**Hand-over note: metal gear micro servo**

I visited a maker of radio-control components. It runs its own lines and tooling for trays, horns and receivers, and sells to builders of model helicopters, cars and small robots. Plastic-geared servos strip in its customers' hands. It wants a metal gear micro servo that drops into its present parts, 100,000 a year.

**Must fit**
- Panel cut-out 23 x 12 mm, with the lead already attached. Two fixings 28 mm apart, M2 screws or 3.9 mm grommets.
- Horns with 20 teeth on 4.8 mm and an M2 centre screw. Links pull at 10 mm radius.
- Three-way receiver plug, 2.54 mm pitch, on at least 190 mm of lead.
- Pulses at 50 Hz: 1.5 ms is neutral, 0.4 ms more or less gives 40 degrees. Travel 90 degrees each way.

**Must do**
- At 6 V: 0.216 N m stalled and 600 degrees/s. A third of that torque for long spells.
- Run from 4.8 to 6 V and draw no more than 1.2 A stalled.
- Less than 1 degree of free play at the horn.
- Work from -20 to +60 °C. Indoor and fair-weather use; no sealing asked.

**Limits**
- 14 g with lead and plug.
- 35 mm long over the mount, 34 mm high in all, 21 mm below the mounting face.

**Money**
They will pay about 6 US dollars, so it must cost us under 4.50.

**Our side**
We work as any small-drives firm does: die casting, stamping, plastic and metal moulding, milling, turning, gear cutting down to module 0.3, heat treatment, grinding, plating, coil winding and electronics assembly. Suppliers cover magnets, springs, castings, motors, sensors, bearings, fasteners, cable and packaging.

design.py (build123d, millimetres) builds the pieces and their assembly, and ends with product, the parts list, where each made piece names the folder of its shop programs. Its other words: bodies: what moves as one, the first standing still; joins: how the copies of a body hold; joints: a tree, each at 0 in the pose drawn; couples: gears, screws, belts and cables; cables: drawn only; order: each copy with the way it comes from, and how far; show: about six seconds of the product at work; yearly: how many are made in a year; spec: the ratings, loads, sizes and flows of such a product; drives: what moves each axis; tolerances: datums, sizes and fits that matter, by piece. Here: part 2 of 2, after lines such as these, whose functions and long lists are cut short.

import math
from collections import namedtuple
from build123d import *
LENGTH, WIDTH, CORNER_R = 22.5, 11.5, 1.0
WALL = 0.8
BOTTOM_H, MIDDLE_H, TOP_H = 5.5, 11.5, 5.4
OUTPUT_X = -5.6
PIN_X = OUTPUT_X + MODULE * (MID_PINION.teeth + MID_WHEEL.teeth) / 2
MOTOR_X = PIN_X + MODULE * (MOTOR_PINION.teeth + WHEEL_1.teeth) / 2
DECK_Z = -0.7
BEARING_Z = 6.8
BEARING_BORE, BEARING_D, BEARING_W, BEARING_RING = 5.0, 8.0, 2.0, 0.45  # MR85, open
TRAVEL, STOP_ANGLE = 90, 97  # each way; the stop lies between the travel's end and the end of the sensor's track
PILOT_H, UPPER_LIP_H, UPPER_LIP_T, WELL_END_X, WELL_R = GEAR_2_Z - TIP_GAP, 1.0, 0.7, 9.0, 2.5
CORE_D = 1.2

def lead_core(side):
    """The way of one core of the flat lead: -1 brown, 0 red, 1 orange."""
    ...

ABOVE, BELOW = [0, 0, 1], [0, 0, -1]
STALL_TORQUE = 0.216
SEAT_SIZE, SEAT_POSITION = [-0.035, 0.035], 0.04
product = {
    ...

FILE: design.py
    # Supply: 4.8 to 6 V from the receiver on the lead's red (plus) and brown cores, 0.24 A running, 1 A stalled; the 28 AWG cores bear 1.4 A, the plug 3 A.
    # Logic: 3.3 V, 5 mA from the regulator U2, to the controller U1 and the potentiometer's outer pins.
    # Command: a pulse every 20 ms on the orange core, to U1: 1.5 ms at neutral, 0.4 ms more or less for 40 deg; U1 limits the travel to 90 deg each way.
    # Neutral and scale are stored in U1 at the final test, against a horn in a gauge.
    # Stall: U1 cuts the motor back to a third of the torque when the potentiometer shows the horn stuck.
    # The motor coasts when the pulses stop; it has no brake or stop button.
    # Motor: on the bridge Q1 to Q4 (12 A); its two tabs are soldered into the board, the marked one at +y.
    # Position: the potentiometer's middle pin, soldered into the board, to U1.
    "cables": [
        # The lead's three cores are bonded into one flat ribbon
        *[{"d": CORE_D, "finish": f"{colour} plastic", "through": lead_core(side)} for side, colour in ((-1, "#5e3430"), (0, "#e0222a"), (1, "#f7a428"))],
    ],
    "order": [
        {"put": ["Middle case-1"]},
        {"group": "motor", "steps": [{"put": ["Motor can-1", "Motor rotor-1"]}, {"put": ["Motor pinion-1"], "from": ABOVE, "travel": 5}]},
        {"put": ["@motor"], "from": BELOW, "travel": 20},
        {"put": ["Potentiometer body-1", "Potentiometer shaft-1"], "from": BELOW, "travel": 22},
        {"put": ["Plug-1"], "from": ABOVE, "travel": 5},  # it comes crimped on the lead, which is soldered to the board on the bench
        {"group": "board", "steps": [{"put": ["Control board-1"]}, {"put": ["Insulating pad-1"], "from": ABOVE, "travel": 5}]},
        {"put": ["@board"], "from": BELOW, "travel": 8},  # over the motor's tabs and the potentiometer's pins, which are then soldered from below
        {"put": ["Gear pin-1"], "from": ABOVE, "travel": 10},
        {"group": "first gear", "steps": [{"put": ["First pinion-1"]}, {"put": ["First wheel-1"], "from": BELOW, "travel": 4}]},
        {"put": ["@first gear"], "from": ABOVE, "travel": 12},
        {"group": "second gear", "steps": [{"put": ["Second pinion-1"]}, {"put": ["Second wheel-1"], "from": BELOW, "travel": 4}]},
        {"put": ["@second gear"], "from": ABOVE, "travel": 12},
        {"group": "third gear", "steps": [{"put": ["Third pinion-1"]}, {"put": ["Third wheel-1"], "from": BELOW, "travel": 4}]},
        {"put": ["@third gear"], "from": ABOVE, "travel": 12},  # its pinion is of the grade that suits the case's measured centres and the measured output gear
        # The sensor shaft is turned to neutral by its flats. Each gear is rocked into mesh; teeth, bores and thrust faces are greased
        {"put": ["Output gear-1"], "from": ABOVE, "travel": 12},
        {"group": "lid", "steps": [{"put": ["Top cover-1"]}, {"put": ["Bearing outer ring-1", "Bearing inner ring-1"], "from": BELOW, "travel": 12}]},
        {"put": ["@lid"], "from": ABOVE, "travel": 16},
        {"put": ["Bottom cover-1"], "from": BELOW, "travel": 10},
        {"put": [f"Case screw-{n}" for n in range(1, 5)], "from": BELOW, "travel": 24},
        {"put": ["Top label-1"], "from": ABOVE, "travel": 10},
        {"put": ["Base label-1"], "from": BELOW, "travel": 5},
    ],
    "show": [
        {"move": {"output": 40}, "seconds": 0.8},
        {"move": {"output": -40}, "seconds": 1.2},
        {"move": {"output": TRAVEL}, "seconds": 1.4},
        {"move": {"output": -TRAVEL}, "seconds": 1.8},
        {"move": {"output": 0}, "seconds": 1},
    ],
    # In each piece, the seats of the gear axes and of the motor are formed by ground pins in one mould half, 5 or 6 apart;
    # the pins' places are corrected after the first shots, so that only the scatter of the shrinkage is left.
    "tolerances": {
        "Middle case": {"datums": [[PIN_X + WELL_R, WELL_R, MIDDLE_H + DECK_Z], [PIN_X, 0, MIDDLE_H + DECK_Z - WALL]],
                        "features": [{"at": [x, 0, MIDDLE_H + DECK_Z - WALL / 4], "size": SEAT_SIZE, "position": SEAT_POSITION} for x in (OUTPUT_X, MOTOR_X)]},
        "Top cover": {"datums": [[0, (WIDTH - WALL / 2) / 2, 0], [OUTPUT_X, 0, BEARING_Z + BEARING_W / 2]],
                      "features": [{"at": [PIN_X, 0, BEARING_Z], "size": SEAT_SIZE, "position": SEAT_POSITION}]},
    },
    "spec": {"grams": 12.5, "volts": 6, "watts": 1.44, "celsius": [-20, 60], "loads": [{"joint": "output", "newton_metres": STALL_TORQUE}],
             "mates": [["Output gear-1", "M2"]]},
}
